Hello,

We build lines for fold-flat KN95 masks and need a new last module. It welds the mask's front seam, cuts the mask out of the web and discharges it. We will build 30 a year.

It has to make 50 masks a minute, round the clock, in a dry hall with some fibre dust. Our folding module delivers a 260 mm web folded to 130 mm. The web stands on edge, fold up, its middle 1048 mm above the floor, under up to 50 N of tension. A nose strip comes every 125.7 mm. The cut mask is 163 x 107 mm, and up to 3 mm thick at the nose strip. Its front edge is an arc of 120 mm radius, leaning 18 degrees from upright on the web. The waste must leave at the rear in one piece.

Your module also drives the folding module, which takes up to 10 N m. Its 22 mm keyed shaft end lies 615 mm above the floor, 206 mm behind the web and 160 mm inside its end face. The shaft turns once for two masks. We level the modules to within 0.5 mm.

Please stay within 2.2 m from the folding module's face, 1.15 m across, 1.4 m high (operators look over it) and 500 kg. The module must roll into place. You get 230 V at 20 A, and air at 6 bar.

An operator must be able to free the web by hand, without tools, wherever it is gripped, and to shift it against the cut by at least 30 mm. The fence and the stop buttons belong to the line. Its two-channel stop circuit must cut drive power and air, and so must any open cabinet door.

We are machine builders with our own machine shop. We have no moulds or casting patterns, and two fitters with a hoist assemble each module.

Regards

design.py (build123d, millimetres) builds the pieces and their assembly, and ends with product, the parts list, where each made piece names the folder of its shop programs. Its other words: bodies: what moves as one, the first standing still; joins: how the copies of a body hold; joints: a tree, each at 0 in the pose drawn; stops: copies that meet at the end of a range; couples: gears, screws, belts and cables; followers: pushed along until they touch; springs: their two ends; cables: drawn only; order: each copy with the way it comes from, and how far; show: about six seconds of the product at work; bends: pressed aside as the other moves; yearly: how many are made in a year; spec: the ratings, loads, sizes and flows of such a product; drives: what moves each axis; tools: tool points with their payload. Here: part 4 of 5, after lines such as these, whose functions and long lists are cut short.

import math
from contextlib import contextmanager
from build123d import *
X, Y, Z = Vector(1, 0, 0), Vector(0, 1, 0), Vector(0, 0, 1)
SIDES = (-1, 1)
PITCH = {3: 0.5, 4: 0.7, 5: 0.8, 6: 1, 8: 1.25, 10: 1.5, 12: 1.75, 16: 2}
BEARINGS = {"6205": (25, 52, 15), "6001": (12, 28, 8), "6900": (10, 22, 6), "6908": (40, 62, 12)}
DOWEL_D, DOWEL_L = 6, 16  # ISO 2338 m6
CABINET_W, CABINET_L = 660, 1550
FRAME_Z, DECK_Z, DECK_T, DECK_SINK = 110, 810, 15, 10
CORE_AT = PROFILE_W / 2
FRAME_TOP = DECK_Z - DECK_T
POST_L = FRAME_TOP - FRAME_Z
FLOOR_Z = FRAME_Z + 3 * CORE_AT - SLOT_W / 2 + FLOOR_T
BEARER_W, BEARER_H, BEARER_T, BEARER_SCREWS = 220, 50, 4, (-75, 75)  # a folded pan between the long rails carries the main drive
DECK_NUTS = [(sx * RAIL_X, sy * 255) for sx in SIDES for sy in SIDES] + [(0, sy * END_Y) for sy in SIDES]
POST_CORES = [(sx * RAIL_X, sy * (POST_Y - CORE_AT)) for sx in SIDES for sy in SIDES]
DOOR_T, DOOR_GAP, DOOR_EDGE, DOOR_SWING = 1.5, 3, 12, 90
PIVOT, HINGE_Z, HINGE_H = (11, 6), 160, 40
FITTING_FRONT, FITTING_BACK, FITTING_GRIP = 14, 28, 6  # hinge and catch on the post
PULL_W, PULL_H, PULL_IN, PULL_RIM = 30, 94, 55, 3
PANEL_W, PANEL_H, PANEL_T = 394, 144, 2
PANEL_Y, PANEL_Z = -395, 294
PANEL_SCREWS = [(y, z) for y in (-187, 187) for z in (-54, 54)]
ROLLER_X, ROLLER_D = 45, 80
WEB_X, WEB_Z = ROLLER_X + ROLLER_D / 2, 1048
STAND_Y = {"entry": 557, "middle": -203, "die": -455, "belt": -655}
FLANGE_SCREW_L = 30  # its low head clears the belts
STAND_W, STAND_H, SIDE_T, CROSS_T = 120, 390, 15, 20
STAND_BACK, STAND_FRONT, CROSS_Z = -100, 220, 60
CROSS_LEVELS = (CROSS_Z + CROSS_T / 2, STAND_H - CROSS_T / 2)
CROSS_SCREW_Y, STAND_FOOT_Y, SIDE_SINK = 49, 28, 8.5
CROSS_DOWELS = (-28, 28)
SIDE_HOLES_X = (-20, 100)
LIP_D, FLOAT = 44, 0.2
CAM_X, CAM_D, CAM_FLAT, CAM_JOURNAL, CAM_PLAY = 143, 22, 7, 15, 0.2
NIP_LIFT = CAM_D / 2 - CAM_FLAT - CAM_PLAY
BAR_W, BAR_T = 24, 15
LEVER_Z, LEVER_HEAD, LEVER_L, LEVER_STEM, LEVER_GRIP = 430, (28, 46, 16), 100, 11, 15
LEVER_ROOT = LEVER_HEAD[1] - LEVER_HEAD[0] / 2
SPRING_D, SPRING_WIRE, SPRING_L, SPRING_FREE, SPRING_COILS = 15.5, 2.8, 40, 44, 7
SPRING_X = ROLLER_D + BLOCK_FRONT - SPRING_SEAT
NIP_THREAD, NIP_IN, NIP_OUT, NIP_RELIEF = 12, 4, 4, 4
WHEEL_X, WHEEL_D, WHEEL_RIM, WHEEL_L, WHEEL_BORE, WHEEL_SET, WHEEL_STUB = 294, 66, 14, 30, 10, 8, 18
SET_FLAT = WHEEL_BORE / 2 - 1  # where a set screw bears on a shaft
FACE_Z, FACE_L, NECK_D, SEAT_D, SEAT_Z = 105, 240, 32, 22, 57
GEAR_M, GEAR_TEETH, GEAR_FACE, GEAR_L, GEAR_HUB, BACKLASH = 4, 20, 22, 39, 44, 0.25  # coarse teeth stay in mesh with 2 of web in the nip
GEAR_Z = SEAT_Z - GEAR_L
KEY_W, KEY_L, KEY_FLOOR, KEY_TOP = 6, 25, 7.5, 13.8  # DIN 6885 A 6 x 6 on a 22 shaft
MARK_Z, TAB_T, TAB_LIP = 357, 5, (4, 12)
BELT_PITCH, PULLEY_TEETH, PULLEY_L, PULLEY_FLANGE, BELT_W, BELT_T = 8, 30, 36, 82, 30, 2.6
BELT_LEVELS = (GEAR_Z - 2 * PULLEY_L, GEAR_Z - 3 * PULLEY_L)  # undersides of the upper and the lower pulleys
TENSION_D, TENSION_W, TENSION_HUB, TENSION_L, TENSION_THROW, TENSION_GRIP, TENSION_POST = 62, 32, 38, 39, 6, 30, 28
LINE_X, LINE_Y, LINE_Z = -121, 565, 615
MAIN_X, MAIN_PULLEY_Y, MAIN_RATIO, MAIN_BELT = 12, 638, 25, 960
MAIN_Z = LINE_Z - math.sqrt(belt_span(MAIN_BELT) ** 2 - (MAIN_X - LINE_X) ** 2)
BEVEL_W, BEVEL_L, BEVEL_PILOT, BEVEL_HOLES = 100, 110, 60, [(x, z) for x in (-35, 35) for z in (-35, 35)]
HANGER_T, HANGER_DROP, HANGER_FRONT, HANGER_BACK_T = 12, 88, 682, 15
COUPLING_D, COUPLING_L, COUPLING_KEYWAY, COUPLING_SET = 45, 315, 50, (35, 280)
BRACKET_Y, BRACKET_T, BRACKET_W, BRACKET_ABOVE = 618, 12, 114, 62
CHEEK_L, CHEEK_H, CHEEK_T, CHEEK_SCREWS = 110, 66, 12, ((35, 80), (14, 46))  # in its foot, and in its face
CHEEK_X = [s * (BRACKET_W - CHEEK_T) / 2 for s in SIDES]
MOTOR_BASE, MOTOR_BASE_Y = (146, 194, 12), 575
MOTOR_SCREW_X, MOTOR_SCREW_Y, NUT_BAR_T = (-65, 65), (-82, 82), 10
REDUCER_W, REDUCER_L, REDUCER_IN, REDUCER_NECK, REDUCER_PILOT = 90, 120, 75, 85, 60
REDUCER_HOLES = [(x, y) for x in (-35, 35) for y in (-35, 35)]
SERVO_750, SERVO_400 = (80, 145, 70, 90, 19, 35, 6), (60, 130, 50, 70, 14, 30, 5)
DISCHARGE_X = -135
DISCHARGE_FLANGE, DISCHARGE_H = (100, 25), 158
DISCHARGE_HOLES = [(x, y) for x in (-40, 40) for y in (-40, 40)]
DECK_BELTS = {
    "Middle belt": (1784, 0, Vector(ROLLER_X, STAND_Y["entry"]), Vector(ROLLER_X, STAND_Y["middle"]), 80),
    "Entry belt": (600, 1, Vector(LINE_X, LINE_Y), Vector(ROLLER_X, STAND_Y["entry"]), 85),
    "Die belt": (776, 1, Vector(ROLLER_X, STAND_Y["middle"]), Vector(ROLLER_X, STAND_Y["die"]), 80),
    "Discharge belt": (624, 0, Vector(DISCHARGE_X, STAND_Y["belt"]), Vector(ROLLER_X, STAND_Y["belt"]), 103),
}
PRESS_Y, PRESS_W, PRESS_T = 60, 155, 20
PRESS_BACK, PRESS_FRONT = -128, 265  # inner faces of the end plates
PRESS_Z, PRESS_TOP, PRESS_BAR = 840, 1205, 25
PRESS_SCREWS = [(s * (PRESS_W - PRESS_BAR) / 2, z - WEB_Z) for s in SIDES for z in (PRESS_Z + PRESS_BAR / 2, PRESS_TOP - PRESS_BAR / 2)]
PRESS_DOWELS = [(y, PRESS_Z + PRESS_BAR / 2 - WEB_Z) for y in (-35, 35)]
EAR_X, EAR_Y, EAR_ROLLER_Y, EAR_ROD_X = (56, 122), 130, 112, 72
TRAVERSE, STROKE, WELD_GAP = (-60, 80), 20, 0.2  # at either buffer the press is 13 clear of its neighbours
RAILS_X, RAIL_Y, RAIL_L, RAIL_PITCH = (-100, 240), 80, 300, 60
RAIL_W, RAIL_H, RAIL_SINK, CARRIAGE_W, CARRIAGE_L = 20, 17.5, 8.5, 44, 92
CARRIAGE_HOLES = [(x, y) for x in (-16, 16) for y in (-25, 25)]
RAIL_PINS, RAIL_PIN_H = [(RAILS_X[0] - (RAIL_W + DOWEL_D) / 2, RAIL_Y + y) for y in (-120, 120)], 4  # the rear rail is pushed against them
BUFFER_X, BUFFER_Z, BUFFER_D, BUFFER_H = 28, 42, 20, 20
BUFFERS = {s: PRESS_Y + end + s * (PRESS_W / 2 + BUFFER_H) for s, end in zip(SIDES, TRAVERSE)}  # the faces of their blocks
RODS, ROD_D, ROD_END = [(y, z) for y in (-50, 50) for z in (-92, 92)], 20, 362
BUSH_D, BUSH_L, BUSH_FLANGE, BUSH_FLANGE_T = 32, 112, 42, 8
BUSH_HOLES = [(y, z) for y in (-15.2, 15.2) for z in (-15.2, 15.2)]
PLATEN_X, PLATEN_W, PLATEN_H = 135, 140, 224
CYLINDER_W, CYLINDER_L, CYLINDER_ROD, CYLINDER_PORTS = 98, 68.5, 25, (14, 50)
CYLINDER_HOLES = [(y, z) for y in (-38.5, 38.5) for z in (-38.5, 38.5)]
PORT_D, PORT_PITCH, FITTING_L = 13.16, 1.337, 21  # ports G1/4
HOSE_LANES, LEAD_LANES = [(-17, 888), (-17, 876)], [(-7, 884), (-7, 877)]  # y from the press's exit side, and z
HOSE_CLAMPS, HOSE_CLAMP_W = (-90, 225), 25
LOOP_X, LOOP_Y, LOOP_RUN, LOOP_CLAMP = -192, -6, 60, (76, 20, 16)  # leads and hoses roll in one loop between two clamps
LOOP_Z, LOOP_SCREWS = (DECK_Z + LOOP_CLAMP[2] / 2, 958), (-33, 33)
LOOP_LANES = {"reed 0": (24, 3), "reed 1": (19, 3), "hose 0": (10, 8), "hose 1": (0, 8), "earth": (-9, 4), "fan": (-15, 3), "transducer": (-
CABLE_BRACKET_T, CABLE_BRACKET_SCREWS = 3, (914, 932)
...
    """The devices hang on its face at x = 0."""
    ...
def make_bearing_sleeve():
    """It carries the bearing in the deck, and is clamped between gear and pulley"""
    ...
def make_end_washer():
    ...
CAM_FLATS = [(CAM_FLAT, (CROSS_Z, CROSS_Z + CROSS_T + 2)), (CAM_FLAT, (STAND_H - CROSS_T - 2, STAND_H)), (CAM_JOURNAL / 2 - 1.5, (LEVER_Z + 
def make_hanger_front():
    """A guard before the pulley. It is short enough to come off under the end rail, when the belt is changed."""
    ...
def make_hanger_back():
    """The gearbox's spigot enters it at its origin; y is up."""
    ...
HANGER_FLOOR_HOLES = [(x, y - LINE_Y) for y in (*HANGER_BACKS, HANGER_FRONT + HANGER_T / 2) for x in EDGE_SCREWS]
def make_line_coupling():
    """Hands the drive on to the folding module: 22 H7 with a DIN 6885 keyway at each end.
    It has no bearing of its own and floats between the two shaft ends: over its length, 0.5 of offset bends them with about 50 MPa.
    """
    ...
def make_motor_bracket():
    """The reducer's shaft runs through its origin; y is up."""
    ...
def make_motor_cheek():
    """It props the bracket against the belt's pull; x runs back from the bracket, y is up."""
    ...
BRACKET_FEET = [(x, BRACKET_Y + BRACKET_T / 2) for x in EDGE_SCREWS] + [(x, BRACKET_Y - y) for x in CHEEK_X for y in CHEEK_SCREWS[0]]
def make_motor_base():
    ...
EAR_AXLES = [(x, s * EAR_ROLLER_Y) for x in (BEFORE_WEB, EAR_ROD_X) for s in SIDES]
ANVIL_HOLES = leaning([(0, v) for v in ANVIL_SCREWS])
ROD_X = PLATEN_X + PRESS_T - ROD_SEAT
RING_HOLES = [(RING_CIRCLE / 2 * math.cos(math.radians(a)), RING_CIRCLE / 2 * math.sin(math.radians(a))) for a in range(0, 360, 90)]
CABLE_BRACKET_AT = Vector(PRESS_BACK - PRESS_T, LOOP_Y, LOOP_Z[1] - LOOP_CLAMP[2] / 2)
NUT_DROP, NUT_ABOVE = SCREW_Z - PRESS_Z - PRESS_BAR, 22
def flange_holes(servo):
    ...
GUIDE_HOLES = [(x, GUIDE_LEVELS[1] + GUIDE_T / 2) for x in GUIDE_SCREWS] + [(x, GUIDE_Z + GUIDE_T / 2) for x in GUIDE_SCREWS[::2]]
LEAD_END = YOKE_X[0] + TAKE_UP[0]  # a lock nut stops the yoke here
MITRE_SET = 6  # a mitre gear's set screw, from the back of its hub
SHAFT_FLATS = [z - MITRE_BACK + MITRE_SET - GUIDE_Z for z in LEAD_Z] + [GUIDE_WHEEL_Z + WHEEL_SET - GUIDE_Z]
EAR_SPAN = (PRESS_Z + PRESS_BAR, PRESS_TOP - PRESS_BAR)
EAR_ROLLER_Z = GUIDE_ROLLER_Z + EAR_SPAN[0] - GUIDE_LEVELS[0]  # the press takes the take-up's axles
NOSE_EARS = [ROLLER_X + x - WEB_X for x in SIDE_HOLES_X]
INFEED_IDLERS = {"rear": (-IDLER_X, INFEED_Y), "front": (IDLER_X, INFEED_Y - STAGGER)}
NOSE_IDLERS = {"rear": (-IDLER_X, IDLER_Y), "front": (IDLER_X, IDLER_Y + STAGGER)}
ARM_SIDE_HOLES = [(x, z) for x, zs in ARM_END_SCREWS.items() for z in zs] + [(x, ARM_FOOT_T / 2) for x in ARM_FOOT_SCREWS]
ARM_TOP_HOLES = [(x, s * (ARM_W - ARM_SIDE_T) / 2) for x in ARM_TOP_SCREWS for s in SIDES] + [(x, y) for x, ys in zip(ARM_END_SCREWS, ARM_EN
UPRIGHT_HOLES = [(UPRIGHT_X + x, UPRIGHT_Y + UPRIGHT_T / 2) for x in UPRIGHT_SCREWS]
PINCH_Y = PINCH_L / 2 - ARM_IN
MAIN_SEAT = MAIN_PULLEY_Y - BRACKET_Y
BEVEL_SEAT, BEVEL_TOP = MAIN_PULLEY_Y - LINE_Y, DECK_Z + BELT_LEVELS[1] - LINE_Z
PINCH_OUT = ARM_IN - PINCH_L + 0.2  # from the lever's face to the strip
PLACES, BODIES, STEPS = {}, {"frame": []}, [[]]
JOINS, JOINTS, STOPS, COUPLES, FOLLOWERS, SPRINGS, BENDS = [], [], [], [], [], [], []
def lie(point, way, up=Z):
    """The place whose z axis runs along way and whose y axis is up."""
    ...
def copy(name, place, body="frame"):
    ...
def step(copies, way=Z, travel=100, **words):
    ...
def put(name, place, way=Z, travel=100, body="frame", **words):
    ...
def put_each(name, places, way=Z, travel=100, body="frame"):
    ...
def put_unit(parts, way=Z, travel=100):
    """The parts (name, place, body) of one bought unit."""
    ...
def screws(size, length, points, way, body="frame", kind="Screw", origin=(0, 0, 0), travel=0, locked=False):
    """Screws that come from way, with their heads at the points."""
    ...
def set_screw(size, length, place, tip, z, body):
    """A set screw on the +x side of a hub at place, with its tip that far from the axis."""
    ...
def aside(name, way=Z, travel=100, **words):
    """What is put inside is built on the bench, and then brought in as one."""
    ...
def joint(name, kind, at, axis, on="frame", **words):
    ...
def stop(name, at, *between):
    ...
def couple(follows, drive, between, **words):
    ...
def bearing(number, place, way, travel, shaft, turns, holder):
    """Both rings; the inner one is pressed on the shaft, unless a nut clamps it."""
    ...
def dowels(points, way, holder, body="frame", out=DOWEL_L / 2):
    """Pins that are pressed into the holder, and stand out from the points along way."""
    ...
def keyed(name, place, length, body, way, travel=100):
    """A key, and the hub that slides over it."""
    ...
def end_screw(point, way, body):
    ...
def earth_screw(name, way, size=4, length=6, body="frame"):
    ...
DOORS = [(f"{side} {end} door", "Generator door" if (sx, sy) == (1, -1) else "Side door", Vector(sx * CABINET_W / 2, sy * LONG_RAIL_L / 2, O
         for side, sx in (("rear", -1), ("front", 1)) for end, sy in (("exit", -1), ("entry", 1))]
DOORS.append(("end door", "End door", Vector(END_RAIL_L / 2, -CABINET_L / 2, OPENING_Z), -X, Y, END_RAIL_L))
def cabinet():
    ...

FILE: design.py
def electrics():
    earth_screw("frame", X, 8, 12)
    earth_screw("floor", Z)
    with aside("electrics", Z, POST_L):
        put("Mounting plate", Pos(PLATE_X, PLATE_Y, FLOOR_Z))
        for name, (y, z, *_) in DEVICES.items():
            put(name, lie((PLATE_X, PLATE_Y + y, FLOOR_Z + z), -X), -X, 20)
        screws(4, 8, [(-LUG_T, y, z) for name in DEVICES for y, z in lug_holes(name)], -X, origin=(PLATE_X, PLATE_Y, FLOOR_Z))
        earth_screw("plate", -X)
    screws(6, 12, [(x, y, FLOOR_Z + PLATE_T) for x, y in PLATE_HOLES], Z)
    put("Generator", Pos(0, PANEL_Y, FLOOR_Z), path=[[-45, 0, 0], [0, 0, POST_L]])
    screws(6, 12, [(x, y, FLOOR_Z + 4) for x, y in GENERATOR_HOLES], Z)
    put("Generator panel", lie((CABINET_W / 2 - PANEL_T, PANEL_Y, PANEL_Z), X), X, 20)
    screws(3, 8, [(0, y, z) for y, z in PANEL_SCREWS], X, kind="Button screw", origin=(CABINET_W / 2, PANEL_Y, PANEL_Z))


PULLEYS = {}  # by joint and level


def main_drive():
    face, motor = Vector(MAIN_X, BRACKET_Y, MAIN_Z), Vector(MAIN_X - REDUCER_NECK, BRACKET_Y - REDUCER_IN, MAIN_Z)
    top = FLOOR_Z + MOTOR_BASE[2]
    with aside("main drive", Z, POST_L):
        put("Motor base", Pos(MAIN_X, MOTOR_BASE_Y, FLOOR_Z))
        put("Motor bracket", lie(face, Y))
        put_each("Motor cheek", [lie((MAIN_X + x, BRACKET_Y, top), -X) for x in CHEEK_X])
        screws(6, 25, [(MAIN_X + x, BRACKET_Y + BRACKET_T, top + z) for x in CHEEK_X for z in CHEEK_SCREWS[1]], Y, locked=True)
        screws(6, 20, [(MAIN_X + x, y, FLOOR_Z + 6.5) for x, y in BRACKET_FEET], -Z, locked=True)
        _, hub, output = put_unit([("Reducer case", lie(face, Y)), ("Reducer input", lie(motor, X), "main rotor"), ("Reducer output", lie(face, Y), "main drive")], -Y)
        screws(6, 20, [(x, BRACKET_T - 6.5, z) for x, z in REDUCER_HOLES], Y, origin=face)
        _, rotor = put_unit([("Main servo stator", lie(motor, X)), ("Main servo rotor", lie(motor, X), "main rotor")], -X)
        screws(6, 20, [(-8, y, z) for y, z in flange_holes(SERVO_750)], -X, origin=motor)
        PULLEYS["main drive"] = keyed("Pulley", lie(face + Y * MAIN_SEAT, Y), PULLEY_L, "main drive", Y)
        end_screw(face + Y * (MAIN_SEAT + PULLEY_L), Y, "main drive")
    put_each("Nut bar", [Pos(MAIN_X, MOTOR_BASE_Y + y, BEARER_Z - BEARER_T - NUT_BAR_T) for y in MOTOR_SCREW_Y], -Z, 60)
    screws(8, 35, [(x, y, top) for x, y in MOTOR_BASE_HOLES], Z)
    JOINS.append([rotor, hub, "clamp"])
    joint("main drive", "hinge", face, Y)
    joint("main rotor", "hinge", motor, X)
    couple("main rotor", "main drive", [hub, output], ratio=MAIN_RATIO, unit=True)


def deck():
    plate = put("Deck", Pos(0, 0, DECK_Z))
    put_each("Deck grommet", [Pos(x, y, DECK_Z) for x, y in GROMMETS.values()], Z, 25)
    earth_screw("deck", -Z)
    dowels([(x, y, DECK_Z) for x, y in SERVO_DOWELS], Z, plate)
    dowels([(x, y, DECK_Z) for x, y in RAIL_PINS], Z, plate, out=RAIL_PIN_H)
    for name, y in STAND_Y.items():
        with aside(f"{name} deck bearing", Z, 30):
            sleeve = put("Bearing sleeve", Pos(ROLLER_X, y, DECK_Z + GEAR_Z - PULLEY_L), body=f"{name} roller")
            JOINS.append([bearing("6908", Pos(ROLLER_X, y, DECK_Z - BEARINGS["6908"][2]), -Z, 30, sleeve, f"{name} roller", "frame"), plate, "press"])


LINE_CENTRE = Vector(LINE_X, LINE_Y, LINE_Z)
HANGER_BOTTOM = LINE_CENTRE - Z * (HANGER_DROP + HANGER_T)


def line_shaft():
    top = LINE_CENTRE + Z * BEVEL_TOP
    with aside("hanger", -Z, 120):
        _, inner, outer = put_unit([("Bevel gearbox case", Pos(LINE_CENTRE)), ("Bevel gearbox input", lie(LINE_CENTRE, Y), "line shaft"), ("Bevel gearbox output", Pos(LINE_CENTRE), "upright shaft")])
        for s in SIDES:
            put("Hanger back", lie(LINE_CENTRE + Y * (s * BEVEL_L / 2), s * Y), s * Y, 130)
            screws(8, 20, [(x, s * (BEVEL_L / 2 + HANGER_BACK_T - SIDE_SINK), z) for x, z in BEVEL_HOLES], s * Y, origin=LINE_CENTRE)
        PULLEYS["line shaft"] = keyed("Pulley", lie(LINE_CENTRE + Y * BEVEL_SEAT, Y), PULLEY_L, "line shaft", Y)
        PULLEYS["upright shaft"] = keyed("Pulley", Pos(top), PULLEY_L, "upright shaft", Z)
        end_screw(top + Z * PULLEY_L, Z, "upright shaft")
        put("Hanger floor", Pos(HANGER_BOTTOM), -Z)
        screws(6, 25, [(x, y, 0) for x, y in HANGER_FLOOR_HOLES[:-2]], -Z, origin=HANGER_BOTTOM)
    screws(8, 25, [(x, y, DECK_Z - DECK_SINK) for x, y in HANGER_SCREWS], Z)
    joint("line shaft", "hinge", LINE_CENTRE, Y)
    joint("upright shaft", "hinge", LINE_CENTRE, Z)
    couple("upright shaft", "line shaft", [outer, inner], ratio=-1, unit=True)


def toothed_belt(name, *ends):
    """It is laid slack over the free ends of its pulleys, and then tensioned."""
    wheels = [PULLEYS[end] for end in ends]
    first, second = (PLACES["Pulley"][int(wheel.split("-")[1]) - 1] * Pos(0, 0, PULLEY_L / 2) for wheel in wheels)
    belt = put(name, aim(first.position, Plane(first).z_dir, second.position - first.position), in_place="threaded")
    drive, follows = (end if isinstance(end, str) else end[0] for end in ends)
    couple(follows, drive, wheels[::-1], belt=belt)
    return belt


def line_end():
    """The main belt goes on through the open entry end, with the motor slid back; guard and coupling follow it."""
    toothed_belt("Main belt", "main drive", "line shaft")
    put("Hanger front", lie((LINE_X, HANGER_FRONT, LINE_Z), Y), Y, 120)
    step([copy("Screw M6x25", aim(HANGER_BOTTOM + Vector(hole), -Z)) for hole in HANGER_FLOOR_HOLES[-2:]], path=[[0, 0, -30], [0, 150, 0]])
    sleeve = lie(LINE_CENTRE + Y * (BEVEL_SEAT + PULLEY_L), Y)
    keyed("Line coupling", sleeve, 2 * COUPLING_SET[0], "line shaft", Y, 120)
    set_screw(6, 8, sleeve, KEY_FLOOR + KEY_W, COUPLING_SET[0], "line shaft")


def idler(name, tube, axle, x, y, span, low, length, on="frame"):
    """A tube on two bearings, on its axle."""
    shell = put(tube, Pos(x, y, low), body=name)
    pin = put(axle, Pos(x, y, span[0]), Z, span[1] - span[0], on)
    for z, way in ((low, -Z), (low + length - BEARINGS["6900"][2], Z)):
        JOINS.append([bearing("6900", Pos(x, y, z), way, 110, pin, on, name), shell, "press"])
    joint(name, "hinge", (x, y, low), Z, on=on)
    return shell


SEAM_WAY = Vector(0, *leaning([(0, 1)])[0])


def on_axis(x, points=((0, 0),)):
    """Points on a plane across the weld axis."""
    return [Vector(x, PRESS_Y + y, WEB_Z + z) for y, z in points]


def on_line(x, way=X):
    return lie(on_axis(x)[0], way)


def loop_clamp(z, length, body):
    put("Loop clamp", Pos(LOOP_X, LOOP_Y, z - LOOP_CLAMP[2] / 2), Z, 20, body)
    screws(4, length, [(LOOP_X + x, LOOP_Y, z + LOOP_CLAMP[2] / 2 - 4.5) for x in LOOP_SCREWS], Z, body, locked=True)


def rails():
    """The rear rail lies against its pins; the front one is screwed tight once the press has been run along both."""
    rail_z = DECK_Z + RAIL_H - RAIL_SINK
    carriages = [put_unit([("Rail", Pos(x, RAIL_Y, DECK_Z)), ("Carriage", Pos(x, PRESS_Y, DECK_Z), "traverse")])[1] for x in RAILS_X]
    screws(5, 20, [(x, y, rail_z) for x, y in RAIL_SCREWS if abs(y - PRESS_Y) > CARRIAGE_L / 2], Z)
    screws(5, 20, [(x, y, rail_z) for x, y in RAIL_SCREWS if abs(y - PRESS_Y) < CARRIAGE_L / 2], Z)
    STEPS[-1][-1]["aside"] = {carriage: [0, CARRIAGE_L, 0] for carriage in carriages}
    joint("traverse", "slide", (RAILS_X[1], PRESS_Y, PRESS_Z), Y, range=list(TRAVERSE))
    for (s, face), end in zip(BUFFERS.items(), TRAVERSE):
        put("Buffer block", lie((BUFFER_X, face, DECK_Z), s * X))
        stop("traverse", end, "Press base-1", put("Travel buffer", aim((BUFFER_X, face, DECK_Z + BUFFER_Z), -s * Y), -s * Y, 20))
    screws(8, 30, [(x, y, FRAME_TOP) for x, y in BUFFER_FEET], -Z)
    loop_clamp(LOOP_Z[0], 20, "frame")
    put("Sensor rail", Pos(SENSOR_RAIL_X, SENSOR_RAIL_Y, DECK_Z))
    top = Vector(SENSOR_RAIL_X, SENSOR_RAIL_Y, DECK_Z + SENSOR_RAIL[1])
    screws(5, 20, [(0, y, -5.5) for y in SENSOR_RAIL_SCREWS], Z, origin=top)
    put_each("Slot sensor", [Pos(top + Y * y) for y in SENSORS_Y])
    screws(3, 8, [(0, y + dy, 3) for y in SENSORS_Y for dy in SENSOR_SCREWS], Z, origin=top)

def press():
    front, back = PRESS_FRONT + PRESS_T, PRESS_BACK - PRESS_T
    with aside("press", Z, 100):
        base = put("Press base", Pos(0, PRESS_Y, PRESS_Z), body="traverse")
        dowels(on_axis(PRESS_FRONT, PRESS_DOWELS), X, base, "traverse")
        dowels(on_axis(PRESS_BACK, PRESS_DOWELS), -X, base, "traverse")
        put("Press front plate", on_line(PRESS_FRONT), X, body="traverse")
        back_plate = put("Press back plate", on_line(PRESS_BACK, -X), -X, body="traverse")
        for turn in (0, 180):
            put("Press bar", Pos(0, PRESS_Y, PRESS_TOP - PRESS_BAR / 2) * Rot(turn, 0, 0), body="traverse")
        screws(8, 30, on_axis(front - SIDE_SINK, PRESS_SCREWS), X, "traverse")
        screws(8, 30, on_axis(back + SIDE_SINK, PRESS_SCREWS), -X, "traverse")
        with aside("platen", Y, 200):
            put("Platen", on_line(PLATEN_X), body="press")
            put("Seam anvil", lie(on_axis(PLATEN_X)[0], -X, SEAM_WAY), -X, body="press")
            screws(8, 35, on_axis(PLATEN_X + PRESS_T, ANVIL_HOLES), X, "press", locked=True)
            screws(6, 20, on_axis(PLATEN_X + PRESS_T, leaning(ANVIL_JACKS)), X, "press", "Set screw", locked=True)
        bushes = put_each("Ball bush", [lie(p, X) for p in on_axis(front, RODS)], X, BUSH_L, "traverse")
        screws(5, 12, on_axis(front + BUSH_FLANGE_T - 5.1, [(y + dy, z + dz) for y, z in RODS for dy, dz in BUSH_HOLES]), X, "traverse", locked=True)
        rods = put_each("Guide rod", [aim(p, X) for p in on_axis(ROD_X, RODS)], X, ROD_END - ROD_X, "press")
        screws(8, 30, on_axis(PLATEN_X, RODS), -X, "press", locked=True)
        collars = put_each("Stop collar", [aim(p, X, -Z) for p in on_axis(front + BUSH_FLANGE_T, RODS)], X, 80, "press")
        JOINS.extend([collar, rod, "clamp"] for collar, rod in zip(collars, rods))
        for s, side in zip(SIDES, ("exit", "entry")):
            with aside(f"{side} press roller", s * Y):
                idler(f"{side} press roller", "Guide roller", "Guide axle", BEFORE_WEB, PRESS_Y + s * EAR_ROLLER_Y, EAR_SPAN, EAR_ROLLER_Z, GUIDE_ROLLER_L, "traverse")
            put("Guide axle", Pos(EAR_ROD_X, PRESS_Y + s * EAR_ROLLER_Y, EAR_SPAN[0]), s * Y, body="traverse")
        screws(5, 35, [(x, PRESS_Y + y, PRESS_TOP) for x, y in EAR_AXLES], Z, "traverse")
        screws(5, 30, [(x, PRESS_Y + y, PRESS_Z + 6) for x, y in EAR_AXLES], -Z, "traverse")
        clamps = [Vector(x, PRESS_Y - PRESS_W / 2, PRESS_Z + PRESS_BAR / 2) for x in HOSE_CLAMPS]
        put_each("Hose clamp", map(Pos, clamps), -Y, 20, "traverse")
        screws(4, 35, [p - Y * HOSE_CLAMP_W for p in clamps], -Y, "traverse", locked=True)
        put("Flag", on_line(front), X, 20, "traverse")
        screws(4, 10, on_axis(front + FLAG_T, [(0, z) for z in FLAG_SCREWS]), X, "traverse", locked=True)
        for name in ("press", "strap"):
            earth_screw(name, -X, length=8, body="traverse")
        put("Cable bracket", Pos(CABLE_BRACKET_AT), -X, 20, "traverse")
        screws(4, 10, [(back - CABLE_BRACKET_T, LOOP_Y, z) for z in CABLE_BRACKET_SCREWS], -X, "traverse", locked=True)
        loop_clamp(LOOP_Z[1], 16, "traverse")
        dowels(on_axis(back, HOLDER_DOWELS), -X, back_plate, "traverse")
    screws(5, 20, [(x + dx, PRESS_Y + dy, PRESS_Z + PRESS_BAR - 10) for x in RAILS_X for dx, dy in CARRIAGE_HOLES], Z, "traverse")

    with aside("floating joint", X, 160):
        put("Floating joint", on_line(PLATEN_X + PRESS_T), body="press")
        put("Joint lock nut", on_line(PLATEN_X + PRESS_T), -X, 30, "press")
    barrel, piston = put_unit([("Cylinder body", on_line(front), "traverse"), ("Cylinder rod", on_line(front), "press")], X)
    screws(8, 70, on_axis(front + CYLINDER_L - 11, CYLINDER_HOLES), X, "traverse")
    put_each("Air fitting", [aim(on_axis(front + z, [(-CYLINDER_W / 2, 0)])[0], -Y) for z in CYLINDER_PORTS], -Y, 15, "traverse")
    for switch in put_each("Reed switch", [aim(on_axis(front + z, [(y, CYLINDER_W / 2 - 4)])[0], X, Z) for y, z in ((-18, 10), (18, 10 + STROKE))], X, 70, "traverse"):
        JOINS.append([switch, barrel, "clamp"])
    joint("press", "slide", on_axis(front)[0], X, on="traverse", range=[0, STROKE])
    for end in (0, STROKE):  # shut, the piston lies on its end cap: the collars only keep the platen square
        stop("press", end, piston, barrel)


def stack():
    root = WEB_X - HORN_L
    faces = [root - NODE_Z + s * NODE_T / 2 for s in SIDES]
    with aside("stack", -X, 260):
        put("Stack holder", on_line(PRESS_BACK - PRESS_T, -X), body="traverse")
        put("Node ring", on_line(faces[1], -X), -X, 30, "traverse")
        put("Booster", on_line(root, -X), -X, 120, "traverse")
        put("Node ring", on_line(faces[0]), -X, 100, "traverse")
        put("Clamp ring", on_line(HOLDER_X - GLAND_NIP, -X), -X, body="traverse")
        screws(6, 20, on_axis(HOLDER_X - GLAND_NIP - RING_T, RING_HOLES), -X, "traverse", locked=True)
        put("Stack stud", on_line(root + 20), X, 30, "traverse")
        put("Horn", aim(on_axis(WEB_X)[0], X.cross(SEAM_WAY), X), X, 30, "traverse")
        put("Stack stud", on_line(root - BOOSTER_L + 20), -X, 30, "traverse")
        put("Transducer", on_line(root - BOOSTER_L, -X), -X, 30, "traverse")
    screws(8, 30, on_axis(HOLDER_X, HOLDER_SCREWS), -X, "traverse", locked=True)
    cover, end, outside = Pos(on_axis(COVER_X)[0]), COVER_X - COVER_L + COVER_T, COVER_IN / 2 + COVER_T
    fan = on_line(end + GUARD_T)
    with aside("stack cover", -X, COVER_L):
        tray = put("Stack tray", cover, body="traverse")
        JOINS.append([put("Stack hood", cover, Z, 170, "traverse"), tray, "weld"])  # TIG, stitched along the corners
        put("Fan guard", on_line(end), X, COVER_L, "traverse")
        put_unit([("Fan frame", fan, "traverse"), ("Fan rotor", fan, "fan")], X, COVER_L)
        screws(4, 12, on_axis(COVER_X - COVER_L, FAN_HOLES), -X, "traverse", "Button screw", locked=True)
        earth_screw("cover", -Z, length=8, body="traverse")
        put("Earth nut", Pos(EARTHS["cover"] + Z * COVER_T), Z, 10, "traverse")
        put("Hood grommet", aim(cover.position + Vector(COVER_CABLE_X, 0, -outside), -Z), -Z, 10, "traverse")
        put("Hood plug", Pos(cover.position + Vector(COVER_PORT_X, 0, outside)), Z, 10, "traverse")
    for s in SIDES:
        screws(4, 10, on_axis(COVER_X + COVER_SCREW_X, [(y, s * outside) for y in COVER_SCREWS]), s * Z, "traverse", "Button screw", locked=True)
    joint("fan", "hinge", fan.position, X, on="traverse")


def traverse_drive():
    def along(y):
        return lie((SCREW_X, y, SCREW_Z), Y)

    face, width = SERVO_BRACKET_Y + SERVO_BRACKET_T, BEARINGS["6001"][2]
    flange, axis = PRESS_Y + NUT_Y + NUT_BLOCK_T, Vector(SCREW_X, 0, SCREW_Z)
    with aside("traverse drive", path=[[0, 0, DOWEL_L], [0, 250, 0]]):
        screw, nut = put_unit([("Ball screw", along(face - 2 * width), "ball screw"), ("Ball nut", along(flange), "traverse")])
        put("Nut block", along(PRESS_Y + NUT_Y), -Y, 130, "traverse")
        screws(5, 20, [(x, flange + NUT_FLANGE_T, z) for x, z in NUT_HOLES], Y, "traverse", origin=axis, locked=True)
        bracket = put("Servo bracket", along(SERVO_BRACKET_Y), Y)
        for k in (2, 1):
            JOINS.append([bearing("6001", along(face - k * width), Y, 70, None, "ball screw", "frame"), bracket, "press"])
        put("Ball screw lock nut, thread lock", along(face), Y, 60, "ball screw")
        put("Coupling housing", Pos(SCREW_X, face, SCREW_Z), Y, 60)
        screws(6, 25, [(x, SERVO_BRACKET_Y + 7, z) for x, z in HOUSING_SCREWS], -Y, origin=axis)
        coupling = put("Shaft coupling", along(face + 30), Y, 70, "ball screw")
        motor = lie((SCREW_X, face + HOUSING_L, SCREW_Z), -Y)
        _, rotor = put_unit([("Traverse servo stator", motor), ("Traverse servo rotor", motor, "ball screw")], Y, 40)
        screws(5, 20, [(x, face + HOUSING_L + 8, z) for x, z in flange_holes(SERVO_400)], Y, origin=axis)
    screws(8, 25, [(x, y, DECK_Z + SERVO_BRACKET_FOOT[1]) for x, y in SERVO_FEET], Z)
    screws(6, 65, [(SCREW_X + x, PRESS_Y + NUT_Y + NUT_BLOCK_T / 2, SCREW_Z + NUT_ABOVE) for x in NUT_SCREWS], Z, "traverse", locked=True)  # the screw lines the block up
    JOINS.extend([coupling, shaft, "clamp"] for shaft in (screw, rotor))
    joint("ball screw", "hinge", axis + Y * face, Y)
    couple("ball screw", "traverse", [screw, nut], ratio=-360 / SCREW_LEAD, unit=True)


ROLLERS = {}  # by joint


def stand(name):
    """Two rollers between four plates. The die stand's screws press straight on its blocks; the others' through springs."""
    die, origin = name == "die", Vector(ROLLER_X, STAND_Y[name], DECK_Z)
    fixed, nip, moving, lever = f"{name} roller", f"{name} nip", f"{name} nip roller", f"{name} lever"
    here, there = Pos(origin), Pos(origin + X * ROLLER_D) * Rot(0, 0, 180 / GEAR_TEETH)
    lower, upper = Pos(0, 0, CROSS_Z), Pos(0, 0, STAND_H) * Rot(180, 0, 0)
    width, turn = BEARINGS["6205"][2], 360 / PITCH[NIP_THREAD]
    seats = ((CROSS_Z + CROSS_T - width, -Z), (STAND_H - CROSS_T - FLOAT, Z))
    corners = [(s * CROSS_SCREW_Y, z) for s in SIDES for z in CROSS_LEVELS]
    with aside(f"{name} stand", Z, 120):
        plates = [put("Cross plate", here * lower)]
        with aside(fixed, Z, 180):
            ROLLERS[fixed] = put({"die": "Anvil roller", "belt": "Belt roller"}.get(name, "Pull roller"), here, body=fixed)
            rings = [bearing("6205", here * Pos(0, 0, z), way, 180, ROLLERS[fixed], fixed, "frame") for z, way in seats]
        plates.append(put("Cross plate", here * upper))
        for plate, z in zip(plates, CROSS_LEVELS):
            dowels([origin + Vector(STAND_BACK, y, z) for y in CROSS_DOWELS], -X, plate)
        put("Stand back plate", lie(origin + X * STAND_BACK, -X), -X)
        screws(8, 25, [(STAND_BACK - SIDE_T + SIDE_SINK, y, z) for y, z in corners], -X, origin=origin)
        with aside(moving, X, 200):
            core = ROLLERS[moving] = put("Die roller" if die else "Nip roller", there, body=moving)
            if not die:
                for cover, (low, _) in zip(("Lower cover", "Middle cover", "Upper cover") if name == "belt" else ("Rubber cover",), COVERS):
                    JOINS.append([put(cover, there * Pos(0, 0, low), Z, 300, moving), core, "glue"])
            rings += [bearing("6205", there * Pos(0, 0, z), way, 70, core, moving, nip) for z, way in seats]
            blocks = [put("Bearing block", here * Pos(ROLLER_D, 0, 0) * end, way, 70, nip) for end, way in ((lower, -Z), (upper, Z))]
        JOINS.extend([ring, seat, "press"] for ring, seat in zip(rings, plates + blocks))
        if not die:
            cam = put("Camshaft", here * Pos(CAM_X, 0, 0), body=lever, path=[[-NIP_LIFT - 0.8, 0, 0], [0, 0, STAND_H]])
            for z, way in ((CROSS_Z, -Z), (STAND_H, Z)):
                put("Cam bar", aim(origin + Vector(CAM_X, 0, z), way, X), way, 70)
                screws(6, 20, [(CAM_X, s * CROSS_SCREW_Y, z + way.Z * (BAR_T - 6.5)) for s in SIDES], way, origin=origin)
            head = here * Pos(CAM_X, 0, LEVER_Z)
            put("Lever head", head, Z, 30, lever)
            set_screw(6, 8, head, CAM_FLATS[-1][0], LEVER_HEAD[2] / 2, lever)
            put("Lever", aim(head.position + Vector(0, LEVER_ROOT, LEVER_HEAD[2] / 2), Y), Y, 20, lever)  # screwed home with thread lock
            springs = put_each("Nip spring", [aim(origin + Vector(SPRING_X, 0, z), X) for z in CROSS_LEVELS], X, 70, nip)
        wheels = {f"{name} {level} screw": aim(origin + Vector(WHEEL_X, 0, z), X, -Z) for level, z in zip(("lower", "upper"), CROSS_LEVELS)}
        with aside(f"{name} front", X):
            front = put("Stand front plate", lie(origin + X * STAND_FRONT, X), X)
            pushers = [put("Die screw" if die else "Nip screw", wheel, -X, 110, body) for body, wheel in wheels.items()]
        screws(8, 25, [(STAND_FRONT + SIDE_T - SIDE_SINK, y, z) for y, z in corners], X, origin=origin)
        for k, (body, wheel) in enumerate(wheels.items()):
            inward = [pushers[k], blocks[k]] if die else [put("Stop sleeve", wheel, X, 80, body), front]
            put("Handwheel", wheel, X, 30, body)
            set_screw(5, 8, wheel, SET_FLAT, WHEEL_SET, body)
            z, ends = CROSS_LEVELS[k], [0 if die else -NIP_IN * turn, NIP_OUT * turn]
            joint(body, "screw", wheel.position, X, pitch=PITCH[NIP_THREAD], range=ends)
            stop(body, ends[0], *inward)
            stop(body, ends[1], pushers[k], front)
            if not die:
                SPRINGS.append({"copy": springs[k], "from": [nip, list(origin + Vector(SPRING_X, 0, z))], "to": [body, list(origin + Vector(SPRING_X + SPRING_L, 0, z))]})
        gears = [keyed("Roller gear", place * Pos(0, 0, GEAR_Z), GEAR_L, body, -Z, 120) for place, body in ((here, fixed), (there, moving))]
        end_screw(there.position + Z * GEAR_Z, -Z, moving)

    levels = BELT_LEVELS[:1] if name == "belt" else BELT_LEVELS
    put_each("Flange screw", [aim(origin + Vector(x, y, -DECK_T), -Z) for x, y in STAND_FEET], -Z, FLANGE_SCREW_L + 2)  # the deck's bearing has located the stand
    for k, z in enumerate(levels):
        if die and not k:
            put("Spacer", here * Pos(0, 0, z), -Z, 90, fixed)
        else:
            PULLEYS[fixed, k] = keyed("Pulley", here * Pos(0, 0, z), PULLEY_L, fixed, -Z, 90)
    end_screw(origin + Z * levels[-1], -Z, fixed)

    joint(fixed, "hinge", origin, Z)
    if die:
        backed_off = {body: NIP_OUT * turn for body in wheels}
        joint(nip, "slide", there.position + Z * CROSS_LEVELS[0], X, range=[0, NIP_OUT], after=backed_off, holds_by=[pushers[1], blocks[1]])
        stop(nip, 0, core, ROLLERS[fixed])
        stop(nip, NIP_OUT, blocks[1], pushers[1])
        tab = origin + Vector(SIDE_HOLES_X[1], STAND_W / 2, CROSS_LEVELS[1])
        mark = origin + Vector(ROLLER_D, 0, MARK_Z)
        with aside("phase sensor", Y, 50):
            put("Phase sensor", aim(mark + Y * (NECK_D / 2 + 2), Y))
            put("Sensor nut", aim(mark + Y * (STAND_W / 2), -Y), Y, 30)
            put("Sensor tab", lie(tab, Y), Y, 20)
            put("Sensor nut", aim(mark + Y * (STAND_W / 2 + TAB_T), Y), Y, 20)
        screws(6, 16, [tab + Y * TAB_T], Y, locked=True)
    else:
        joint(nip, "slide", there.position + Z * CROSS_LEVELS[0], X, range=[0, NIP_LIFT])
        joint(lever, "hinge", origin + X * CAM_X, Z)
        FOLLOWERS.append({"joint": nip, "between": [blocks[1], cam], "toward": -1})
    joint(moving, "hinge", there.position, Z, on=nip)
    couple(moving, fixed, gears[::-1], ratio=-1)


def belts():
    motor = Vector(DISCHARGE_X, STAND_Y["belt"], DECK_Z)
    put_unit([("Discharge motor case", Pos(motor)), ("Discharge motor shaft", aim(motor, -Z, X), "discharge drive")], Z, 70)
    screws(8, 40, [(x, y, DISCHARGE_FLANGE[1]) for x, y in DISCHARGE_HOLES], Z, origin=motor)
    PULLEYS["discharge drive"] = keyed("Pulley", Pos(motor + Z * BELT_LEVELS[0]), PULLEY_L, "discharge drive", -Z, 60)
    end_screw(motor + Z * BELT_LEVELS[0], -Z, "discharge drive")
    joint("discharge drive", "hinge", motor, -Z)
    runs = {"Middle belt": (("entry roller", 0), ("middle roller", 0)), "Entry belt": ("upright shaft", ("entry roller", 1)),
            "Die belt": (("middle roller", 1), ("die roller", 1)), "Discharge belt": ("discharge drive", ("belt roller", 0))}
    for name, ends in runs.items():
        belt, body, drop = toothed_belt(name, *ends), f"{name.lower()} tensioner", DECK_BELTS[name][1] * PULLEY_L
        place, screw = TENSIONERS[name] * Pos(0, 0, FRAME_TOP - drop) * Rot(180, 0, 0), TENSION_SCREWS[name] + Z * FRAME_TOP
        if drop:
            put("Tension post", aim(screw, -Z), -Z)
        _, roller = put_unit([("Tension hub", place), ("Tension roller", place, body)], Plane(TENSIONERS[name]).y_dir, 20)
        screws(10, 80 if drop else 45, [screw - Z * (drop + TENSION_GRIP)], -Z)
        joint(body, "hinge", place.position, Z)
        couple(body, ends[1][0], [roller, PULLEYS[ends[1]]], belt=belt, crossed=True)


def take_up():
    origin, upright = Vector(0, GUIDE_Y, 0), Vector(MITRE_X, GUIDE_Y, 0)
    ends = ((GUIDE_LEVELS[0], -Z), (GUIDE_LEVELS[1], Z))
    with aside("take-up", Z, 100):
        post = put("Screw post", lie(origin + Vector(POST_X[0], 0, GUIDE_LEVELS[0]), X))
        for z, way in ends:
            put("Guide plate", aim(origin + Z * z, way, X), way)
            screws(5, 16, [(sum(POST_X) / 2, y, z + way.Z * (GUIDE_T - 6)) for y in POST_SCREWS], way, origin=origin)
        leads, lead_screws, gears = [f"{level} lead screw" for level in ("lower", "upper")], [], []
        for body, z in zip(leads, LEAD_Z):
            phase = Rot(0, 0, 180 / MITRE_TEETH)
            lead_screws.append(put("Lead screw", lie(origin + Vector(POST_X[0], 0, z), X) * phase, -X, 50, body))
            hub = lie(origin + Vector(POST_X[1], 0, z), X) * phase
            gears.append(put("Mitre gear", hub, X, 30, body))
            set_screw(5, 8, hub, SET_FLAT, MITRE_SET, body)
            joint(body, "hinge", hub.position, X)
        drivers = put_each("Mitre gear", [Pos(upright + Z * (z - MITRE_BACK)) for z in LEAD_Z], X, 40, "take-up wheel")
        shaft = put("Take-up shaft", Pos(upright + Z * GUIDE_Z), -Z, 420, "take-up wheel")
        JOINS.append([put("Shaft collar", aim(upright + Z * (GUIDE_Z - FLOAT), -Z), -Z, 20, "take-up wheel"), shaft, "clamp"])
        put("Handwheel", Pos(upright + Z * GUIDE_WHEEL_Z), Z, 30, "take-up wheel")
        for z in SHAFT_FLATS:
            set_screw(5, 8, Pos(upright + Z * GUIDE_Z), SET_FLAT, z, "take-up wheel")
        with aside("yoke", -X, 120):
            yoke = put("Yoke", lie(origin + Z * WEB_Z, -Y), body="take-up")
            nuts = put_each("Lead nut", [aim(origin + Vector(YOKE_X[1], 0, z), X) for z in LEAD_Z], X, 30, "take-up")
            JOINS.extend([nut, yoke, "press"] for nut in nuts)
            with aside("take-up roller", -X):
                idler("take-up roller", "Guide roller", "Yoke axle", BEFORE_WEB, GUIDE_Y, YOKE_SPAN, GUIDE_ROLLER_Z, GUIDE_ROLLER_L, "take-up")
            for z, way in zip(YOKE_SPAN, (-Z, Z)):
                screws(5, 20, [(BEFORE_WEB, GUIDE_Y, z + way.Z * YOKE_ARM)], way, "take-up", "Button screw")
        end_nuts = [put("Lead screw stop nut", aim(origin + Vector(LEAD_END, 0, z), -X), -X, 20, body) for body, z in zip(leads, LEAD_Z)]
        put("Sensor lug", Pos(origin + Z * GUIDE_LEVELS[1]), -X, 40)
        screws(4, 10, [(x, y, GUIDE_LEVELS[1] + GUIDE_T - 5) for x, y in LUG_SCREWS], Z, origin=origin, locked=True)
        for s, side in zip(SIDES, ("exit", "entry")):
            with aside(f"{side} guide roller", s * Y):
                idler(f"{side} guide roller", "Guide roller", "Guide axle", BEHIND_WEB, GUIDE_Y + s * GUIDE_ROLLER_Y, GUIDE_LEVELS, GUIDE_ROLLER_Z, GUIDE_ROLLER_L)
        for z, way in ends:
            screws(5, 16, [(BEHIND_WEB, s * GUIDE_ROLLER_Y, z + way.Z * (GUIDE_T - 6)) for s in SIDES], way, origin=origin)
        for s in SIDES:
            put("Guide frame", lie(origin + Vector(GUIDE_L * (s > 0), s * (GUIDE_W + GUIDE_T) / 2, DECK_Z), s * Y), s * Y)
            screws(5, 20, [(x, s * (GUIDE_W / 2 + GUIDE_T - 6), z) for x, z in GUIDE_HOLES], s * Y, origin=origin)
    screws(6, 30, [(x, y, FRAME_TOP) for x, y in GUIDE_FEET], -Z)
    feed = PITCH[LEAD_THREAD] / 360
    joint("take-up wheel", "hinge", upright + Z * GUIDE_Z, Z, range=[end / feed for end in TAKE_UP])
    joint("take-up", "slide", origin + Vector(YOKE_X[1], 0, LEAD_Z[0]), X, range=list(TAKE_UP))
    for body, gear, driver, nut, screw in zip(leads, gears, drivers, nuts, lead_screws):
        couple(body, "take-up wheel", [gear, driver], ratio=-1)
        couple("take-up", body, [nut, screw], ratio=-feed)
    stop("take-up wheel", TAKE_UP[0] / feed, nuts[0], end_nuts[0])
    stop("take-up wheel", TAKE_UP[1] / feed, yoke, post)


def nose(name, plate, stand, spots):
    """Two plates with idlers between them, on a stand's exit side; washers lie on the outfeed's slots."""
    origin, span, washer = Vector(WEB_X, STAND_Y[stand] - STAND_W / 2, DECK_Z), [DECK_Z + z for z in NOSE_SPAN], name == "outfeed"
    with aside(name, -Y, 30):
        put_each(plate, [Pos(origin + Z * z) for z in CROSS_LEVELS])
        for body, (x, y) in spots.items():
            with aside(body, X * math.copysign(1, x)):
                ROLLERS[body] = idler(body, "Nose idler", "Nose axle", origin.X + x, origin.Y + y, span, DECK_Z + IDLER_Z, FACE_L)
        for z, way in zip(NOSE_SPAN, (-Z, Z)):
            points = [origin + Vector(x, y, z) + way * NOSE_T for x, y in spots.values()]
            if washer:
                put_each("Washer M5", [aim(p, way) for p in points], way, 10)
            screws(5, 25, [p + way * washer for p in points], way)
    screws(6, 25, [(x, -NOSE_EAR, z) for x in NOSE_EARS for z in CROSS_LEVELS], -Y, origin=origin)


def infeed():
    nose("infeed", "Infeed plate", "die", {f"{side} infeed idler": spot for side, spot in INFEED_IDLERS.items()})


def outfeed():
    nose("outfeed", "Outfeed plate", "belt", {"backing idler": (-IDLER_X, BACKER_Y), **{f"{side} idler": spot for side, spot in NOSE_IDLERS.items()}})
    for side, piece, roller, x, turn in (("rear", "Outfeed belt", "belt roller", ROLLER_X, 0), ("front", "Front outfeed belt", "belt nip roller", ROLLER_X + ROLLER_D, 180)):
        # Each belt is cut to length, threaded round its rollers and welded endless there
        pair = [put(piece, Pos(x, STAND_Y["belt"], DECK_Z + z) * Rot(0, turn, 0), in_place="threaded") for z in FLAT_Z]
        for name, belt in zip((f"{side} idler", f"{side} infeed idler"), pair):
            couple(name, roller, [ROLLERS[name], ROLLERS[roller]], belt=belt)
    BENDS.extend([belt, ROLLERS["belt nip roller"]] for belt in pair)  # the front belts give as the nip opens


def scrap_arm():
    origin = Vector(ARM_X, ARM_Y, DECK_Z)
    nip, pivot = origin + Vector(PULLER_X, 0, PULLER_Z), origin + Vector(PINCH_X, -ARM_IN, PULLER_Z + PINCH_UP)
    seat = origin + Vector(ARM_END_T - ARM_L - PINCH_SEAT, PINCH_Y, PULLER_Z - PINCH_DOWN)
    put("Arm foot", Pos(origin))
    screws(8, 35, [(x, y, ARM_FOOT_T) for x, y in ARM_DECK_SCREWS], Z, origin=origin)
    put("Arm inner end", lie(origin - X * ARM_END_T, X))
    put("Arm grommet", aim(origin + Vector(0, *ARM_PORT), X), X, 15)
    with aside("scrap puller", Y, 30):
        put("Arm motor side", lie(origin + Y * (ARM_IN + ARM_SIDE_T / 2), -Y))
        motor = lie(nip + Y * ARM_IN, -Y)
        put_unit([("Scrap motor case", motor), ("Scrap motor shaft", motor, "scrap puller")], -Y)
        screws(4, 16, [(x, ARM_W / 2, z) for x, z in PULLER_HOLES], Y, origin=nip)
        wheel = put("Scrap wheel", aim(nip, Y, X), -Y, 50, "scrap puller")
        set_screw(5, 8, aim(nip, Y, X), 4, 17, "scrap puller")
    with aside("pinch", -Y, 80):
        put("Arm lever side", lie(origin - Y * (ARM_IN + ARM_SIDE_T / 2), -Y))
        put("Pinch lever", lie(pivot + Y * 0.2, Y), Y, body="pinch")
        put("Pinch pivot", aim(pivot, Y), Y, 80)
        centre = origin + Vector(PINCH_X, 0, PULLER_Z)
        _, roller = put_unit([("Pinch stud", aim(centre - Y * PINCH_OUT, Y), "pinch"), ("Pinch roller", aim(centre, Y), "pinch roller")], Y, 30)
    spring = put("Pinch spring", aim(seat, X), -X, 50)
    put("Arm outer end", lie(origin - X * ARM_L, X), -X)
    for s in SIDES:
        screws(4, 16, [(x, s * ARM_W / 2, z) for x, z in ARM_SIDE_HOLES], s * Y, kind="Button screw", origin=origin)
    with aside("arm top", Z, 50):
        put("Arm top", Pos(origin + Z * ARM_H))
        base = origin + Vector(UPRIGHT_X, UPRIGHT_Y, ARM_H + ARM_TOP_T)
        put("Spool upright", lie(base, Y))
        screws(4, 16, [(x, y, ARM_H) for x, y in UPRIGHT_HOLES], -Z, origin=origin)
        for name, (x, z) in zip(("upper spool", "lower spool"), SPOOLS):
            root = base + Vector(-x, UPRIGHT_T, z)
            put("Spool", aim(root + Y * 0.25, Y), Y, body=name)
            put("Spool pin", aim(root, Y), Y, 90)
            joint(name, "hinge", root, Y)
    screws(4, 12, [(x, y, ARM_H + ARM_TOP_T) for x, y in ARM_TOP_HOLES], Z, kind="Button screw", origin=origin)
    joint("scrap puller", "hinge", nip, -Y)
    joint("pinch", "hinge", pivot, Y, range=[0, 8])
    joint("pinch roller", "hinge", centre, -Y, on="pinch")
    FOLLOWERS.append({"joint": "pinch", "between": [roller, wheel], "toward": -1})
    SPRINGS.append({"copy": spring, "from": ["frame", list(seat)], "to": ["pinch", list(seat + X * PINCH_SPRING_L)]})
    couple("pinch roller", "scrap puller", [roller, wheel], friction=True)

def doors():
    for name, piece, corner, across, inward, width in DOORS:
        place = aim(corner, across.cross(inward), across)

        def at(*point):
            return (place * Pos(*point)).position

        bases = [put_unit([("Hinge base", place * Pos(0, 0, s * HINGE_Z)), ("Hinge leaf", place * Pos(0, 0, s * HINGE_Z), name)], across, 20)[0] for s in SIDES]
        screws(6, 16, [at(FITTING_GRIP, CORE_AT, s * HINGE_Z) for s in SIDES], across, travel=80)
        catch = put("Door catch", place * Pos(width, 0, 0), -across, 20)
        screws(6, 16, [at(width - FITTING_GRIP, CORE_AT, 0)], -across, travel=80)
        door = put(piece, place, -inward, 30, name)
        screws(4, 6, [at(x, 0, z) for x, z in LEAF_HOLES], -inward, name, "Button screw", locked=True)
        JOINS.append([put("Door pull", place * Pos(width - PULL_IN, 0, 0), -inward, 30, name), door, "snap"])
        joint(name, "hinge", at(*PIVOT, 0), inward.cross(across), range=[0, DOOR_SWING], holds_by="hand")  # shut, the catch's magnet holds it
        stop(name, 0, door, catch)
        stop(name, DOOR_SWING, door, bases[0])


cabinet()
electrics()
main_drive()
with aside("deck", Z, 400):  # built up on a trestle, where both its sides can be reached, and lowered by a hoist
    deck()
    line_shaft()
    rails()
    press()
    traverse_drive()
    stack()
    for name in ("entry", "middle", "die"):
        stand(name)
    infeed()
    stand("belt")
    belts()
    take_up()
    outfeed()
screws(8, 16, [(x, y, DECK_Z - DECK_SINK) for x, y in DECK_NUTS + POST_CORES], Z)
line_end()
scrap_arm()
doors()


# ---------------------------------------------------------------- cables and hoses

CABLES = []
LANE_X = -262  # cables run here between the devices and the rear doors
BLACK, SIGNAL, ORANGE, HOSE, EARTH = "black rubber", "grey rubber", "#d9701e plastic", "#3f7fd0 plastic", "#9fbe2a plastic"


def run(d, corners, body="frame"):
    """Straight runs between corners, bent at four diameters."""
    corners, through = [Vector(p) for p in corners], []
    for k, corner in enumerate(corners):
        ways = [(b - a).normalized() for a, b in zip(corners[max(k - 1, 0):k + 1], corners[max(k, 1):k + 2])]
        cut = 4 * d * math.tan(math.radians(ways[0].get_angle(ways[-1])) / 2)
        through += [[body, list(corner + way * (side * cut)), list(way)] for side, way in zip(SIDES, ways)]
    return through


def cable(d, finish, corners, body="frame"):
    CABLES.append({"d": d, "finish": finish, "through": run(d, corners, body)})


def plug(name, end, shift=0):
    """A pole on a device's upper (1) or lower (-1) plug."""
    y, z, _, height, depth = DEVICES[name][:5]
    return Vector(PLATE_X - depth - 8, PLATE_Y + y + shift, FLOOR_Z + z + end * (height / 2 - 10))


def link(d, finish, start, end, x):
    cable(d, finish, [start, (x, start.Y, start.Z), (x, end.Y, end.Z), end])


def overhead(start, x, z):
    return [start, (x, start.Y, start.Z), (x, start.Y, z)]


def riser(start, x, z, grommet, shift, top):
    """From a plug up to the level z, across to a grommet, and through the deck to the level top."""
    spot = Vector(GROMMETS[grommet]) + Vector(shift)
    return overhead(start, x, z) + [spot + Z * z, spot + Z * top]


def cabinet_wiring():
    def strip(end, shift):
        return plug("Terminal strip", end, shift)

    def plc(end, shift):
        return plug("Controller", end, shift)

    link(8, BLACK, plug("Line socket", -1), plug("Main breaker", -1, 7), -196)
    link(8, BLACK, plug("Main breaker", 1), plug("Contactor", 1, 10), -214)
    link(8, BLACK, plug("Contactor", -1, 8), strip(-1, 60), -214)
    link(4, BLACK, plug("Main breaker", 1, 8), strip(-1, 20), -232)
    link(4, BLACK, strip(1, -78), plug("Power supply", -1, 20), -218)
    for k, drive in enumerate(("Main servo drive", "Traverse servo drive", "Discharge motor drive")):
        link(6, BLACK, strip(1, 78 - 14 * k), plug(drive, -1, -10), LANE_X - 8 + 9 * k)
        link(4, SIGNAL, plc(1, 52 + 9 * k), plug(drive, 1, -14), LANE_X - 2 + 9 * k)
        link(3, SIGNAL, plug("Safety relay", 1, 5 * k - 5), plug(drive, 1, -5) + Z * 4, LANE_X - 22 + 6 * k)
    link(6, SIGNAL, plug("Power supply", 1, 10), strip(-1, -48), -276)
    link(4, SIGNAL, strip(1, -16), plc(1, -70), -256)
    link(4, SIGNAL, strip(1, -26), plug("Safety relay", -1, -5), -228)
    link(4, SIGNAL, plug("Safety relay", -1), plug("Contactor", 1, -12), -226)
    link(4, SIGNAL, plug("Line socket", 1), plug("Safety relay", -1, 5), -216)
    link(4, SIGNAL, plug("Safety relay", -1, 12), plc(-1, -68), -216)
    link(4, SIGNAL, plug("Safety relay", -1, -10), plug("Scrap motor drive", -1, 8), -228)
    link(4, SIGNAL, plug("Safety relay", -1, -16), plug("Air regulator", 1), -222)
    link(5, SIGNAL, plug("Line socket", 1, -10), plc(-1, 40), -222)
    link(4, SIGNAL, plc(-1, -59), plug("Scrap motor drive", -1, -8), -234)
    link(4, SIGNAL, plc(-1, -50), plug("Press valve", 1, 20), -182)
    link(8, HOSE, plug("Air regulator", -1), plug("Press valve", -1), -180)
    head = EARTH_WASHERS[4][2] + 4
    link(4, EARTH, strip(-1, EARTHS["plate"].Y - PLATE_Y), EARTHS["plate"] - X * head, -165)
    for name, way in (("floor", Z), ("deck", -Z)):
        end = EARTHS[name] + way * head
        cable(4, EARTH, overhead(strip(-1, end.Y - PLATE_Y), end.X, end.Z))
    end = EARTHS["frame"] + X * (EARTH_WASHERS[8][2] + 8)
    cable(4, EARTH, [*overhead(strip(-1, 0), -150, end.Z), (-150, end.Y, end.Z), end])
    for d, finish, start, x, z, socket in ((8, BLACK, strip(1, -52), -205, 646, (-330, 260)), (4, SIGNAL, plc(-1, -22), -192, 622, (-300, 260))):
        cable(d, finish, [*overhead(start, x, z), (10, socket[0], z), (10, *socket), (GENERATOR_BACK, *socket)])


def motor_wiring():
    main = Vector(MAIN_X - REDUCER_NECK - 115, BRACKET_Y - REDUCER_IN - 11, MAIN_Z + SERVO_750[0] / 2 + 6)
    traverse = Vector(SCREW_X - 11, GROMMETS["servo"][1], SCREW_Z + SERVO_400[0] / 2 + 6)
    for d, finish, s in ((7, ORANGE, -1), (6, BLACK, 1)):  # power and encoder
        start, end = plug("Main servo drive", -1, 16 + 8 * s), main - X * (10 * s)
        cable(d, finish, [start, (LANE_X - 12, start.Y, start.Z), (LANE_X - 12, 100, start.Z - 40 + 15 * s), (end.X, end.Y - 90, end.Z), end])
        cable(d, finish, [*riser(plug("Traverse servo drive", 1, 9 + 5 * s), LANE_X, 672 - 6 * s, "servo", (0, 6 * s), traverse.Z), traverse + Y * (6 * s)])
    motor = Vector(DISCHARGE_X, STAND_Y["belt"] + 45, DECK_Z + DISCHARGE_H - 30)
    cable(7, ORANGE, [*riser(plug("Discharge motor drive", 1, 10), -234, 664, "discharge", (0, -5), motor.Z), motor])
    port, can = Vector(ARM_X, ARM_Y + ARM_PORT[0], DECK_Z + ARM_PORT[1]), Vector(ARM_X + PULLER_X + 147, ARM_Y + ARM_IN - 26, DECK_Z + PULLER_Z)
    cable(5, BLACK, [*riser(plug("Scrap motor drive", 1), -208, 700, "discharge", (-6, 6), port.Z), (port.X + 25, GROMMETS["discharge"][1] + 6, port.Z), port + X * 25, port - X * 40, can + X * 40, can])


def sensor_wiring():
    for k, y in enumerate(SENSORS_Y):
        lead, lane = Vector(SENSOR_RAIL_X + 10, SENSOR_RAIL_Y + y, DECK_Z + SENSOR_RAIL[1] + 5), SENSOR_RAIL_X + 34 - 5 * k
        route = riser(plug("Controller", 1, -10 + 8 * k), -178, 636 + 5 * k, "sensors", (0, 5 - 5 * k), lead.Z)
        cable(3, BLACK, [*route, (lane, route[-1].Y, lead.Z), (lane, lead.Y, lead.Z), lead])
    tail = Vector(WEB_X + ROLLER_D / 2, STAND_Y["die"] + NECK_D / 2 + 62, DECK_Z + MARK_Z)
    cable(4, BLACK, [*riser(plug("Controller", 1, -36), -182, 676, "die", (0, 0), tail.Z), tail])


def door_wiring():
    for k, (_, _, corner, across, inward, width) in enumerate(DOORS):
        lead, x, z = corner + across * (width - 15) + inward * FITTING_BACK + Z * 12, LANE_X + 20, 680 + 4 * k
        bend = lead + inward * 22
        cable(3, SIGNAL, [*overhead(plug("Safety relay", 1, 8 * k - 16) - Z * 4, x, z), (x, bend.Y, z), (bend.X, bend.Y, z), bend, lead])


def rolling(lane, finish, fixed, moving):
    """From its grommet a lead drops to the clamp on the deck, and rolls in a loop of 70 radius to the clamp on the press."""
    (x, d), (low, high), turn = LOOP_LANES[lane], LOOP_Z, LOOP_Y + LOOP_CLAMP[1] / 2 + LOOP_RUN
    x += LOOP_X
    through = run(d, [*fixed, (x, LOOP_Y - 40, low), (x, LOOP_Y + 30, low)])
    through += [["frame", [x, turn + (high - low) / 2, (low + high) / 2], list(Z)]]
    through += run(d, [(x, LOOP_Y + 30, high), (x, LOOP_Y - 20 - 5 * d, high), *moving], "traverse")
    CABLES.append({"d": d, "finish": finish, "through": through})


def press_wiring():
    """Hoses and reed switch leads run along the press's exit side to the cylinder; the other leads go to the stack."""
    front, side, top, head = PRESS_FRONT + PRESS_T, PRESS_Y - PRESS_W / 2, DECK_Z + 45, EARTH_WASHERS[4][2] + 4
    for k, port in enumerate(CYLINDER_PORTS):
        (y, z), mouth = HOSE_LANES[k], PRESS_Y - CYLINDER_W / 2 - FITTING_L
        rolling(f"hose {k}", HOSE, riser(plug("Press valve", 1, -18 + 14 * k), -246 - 10 * k, 726 + 12 * k, "air", (5 - 10 * k, -4), top),
                [(PRESS_BACK, side + y, z), (front + port, side + y, z), (front + port, mouth - 38, WEB_Z), (front + port, mouth, WEB_Z)])
        (y, z), out = LEAD_LANES[k], front + CYLINDER_L + 16 + 5 * k
        switch = Vector(front + 32 + k * STROKE, PRESS_Y - 18 + 36 * k, WEB_Z + CYLINDER_W / 2 - 2)
        rolling(f"reed {k}", BLACK, riser(plug("Controller", 1, 20 + 8 * k), -194, 706 - 6 * k, "air", (3 - 6 * k, 6), top),
                [(PRESS_BACK, side + y, z), (out, side + y, z), (out, side + y, switch.Z), (out, switch.Y, switch.Z), switch])
    inlet, socket, spot = Vector(COVER_X + COVER_CABLE_X, PRESS_Y, WEB_Z - COVER_IN / 2 - 55), Vector(GENERATOR_BACK, -240, 320), Vector(GROMMETS["stack"]) - X * 4
    rolling("transducer", BLACK, [socket, socket - X * 35, (socket.X - 35, socket.Y, 690), spot + Z * 690, spot + Z * top],
            [(inlet.X, LOOP_Y - 55, inlet.Z), inlet, (inlet.X, inlet.Y, WEB_Z - TRANSDUCER_SOCKET[1])])
    fan = Vector(COVER_X - COVER_L + COVER_T + GUARD_T + FAN_T, PRESS_Y - 45, WEB_Z - 60)
    rolling("fan", BLACK, riser(plug("Terminal strip", 1, -6), -212, 712, "stack", (5, -4), top),
            [(inlet.X + 8, LOOP_Y - 35, inlet.Z), inlet + Vector(8, -5, 0), (inlet.X + 8, inlet.Y - 5, fan.Z), fan + X * 20, fan])
    stud = EARTHS["press"] - X * head
    rolling("earth", EARTH, riser(plug("Terminal strip", 1, -40), -185, 660, "stack", (5, 4), top), [(stud.X - 48, LOOP_Y - 40, stud.Z), stud - X * 25, stud])
    start, end = EARTHS["strap"] - X * head, EARTHS["cover"] - Z * head
    cable(4, EARTH, [start, (end.X, end.Y, start.Z), end], "traverse")


cabinet_wiring()
motor_wiring()
sensor_wiring()
door_wiring()
press_wiring()


def copies(name, piece):
    return [place * piece for place in PLACES[name]]


if __name__ == "__main__":
    assembly = Compound(children=[
        *copies("Mid post", make_mid_post()),  # Mid post
        *copies("Long rail", make_long_rail()),  # Long rail
        *copies("Post", make_post()),  # Post
        *copies("End rail", make_end_rail()),  # End rail
        *copies("Floor", make_floor()),  # Floor
        *copies("Motor bearer", make_motor_bearer()),  # Motor bearer
        *copies("Corner plate", make_corner_plate()),  # Corner plate
        *copies("Mounting plate", make_mounting_plate()),  # Mounting plate
        *copies("Generator panel", make_generator_panel()),  # Generator panel
        *copies("Motor base", make_motor_base()),  # Motor base
        *copies("Motor bracket", make_motor_bracket()),  # Motor bracket
        *copies("Motor cheek", make_motor_cheek()),  # Motor cheek
        *copies("Nut bar", make_nut_bar()),  # Nut bar
        *copies("End washer", make_end_washer()),  # End washer
        *copies("Deck", make_deck()),  # Deck
        *copies("Bearing sleeve", make_bearing_sleeve()),  # Bearing sleeve
        *copies("Hanger back", make_hanger_back()),  # Hanger back
        *copies("Line coupling", make_line_coupling()),  # Line coupling
        *copies("Hanger front", make_hanger_front()),  # Hanger front
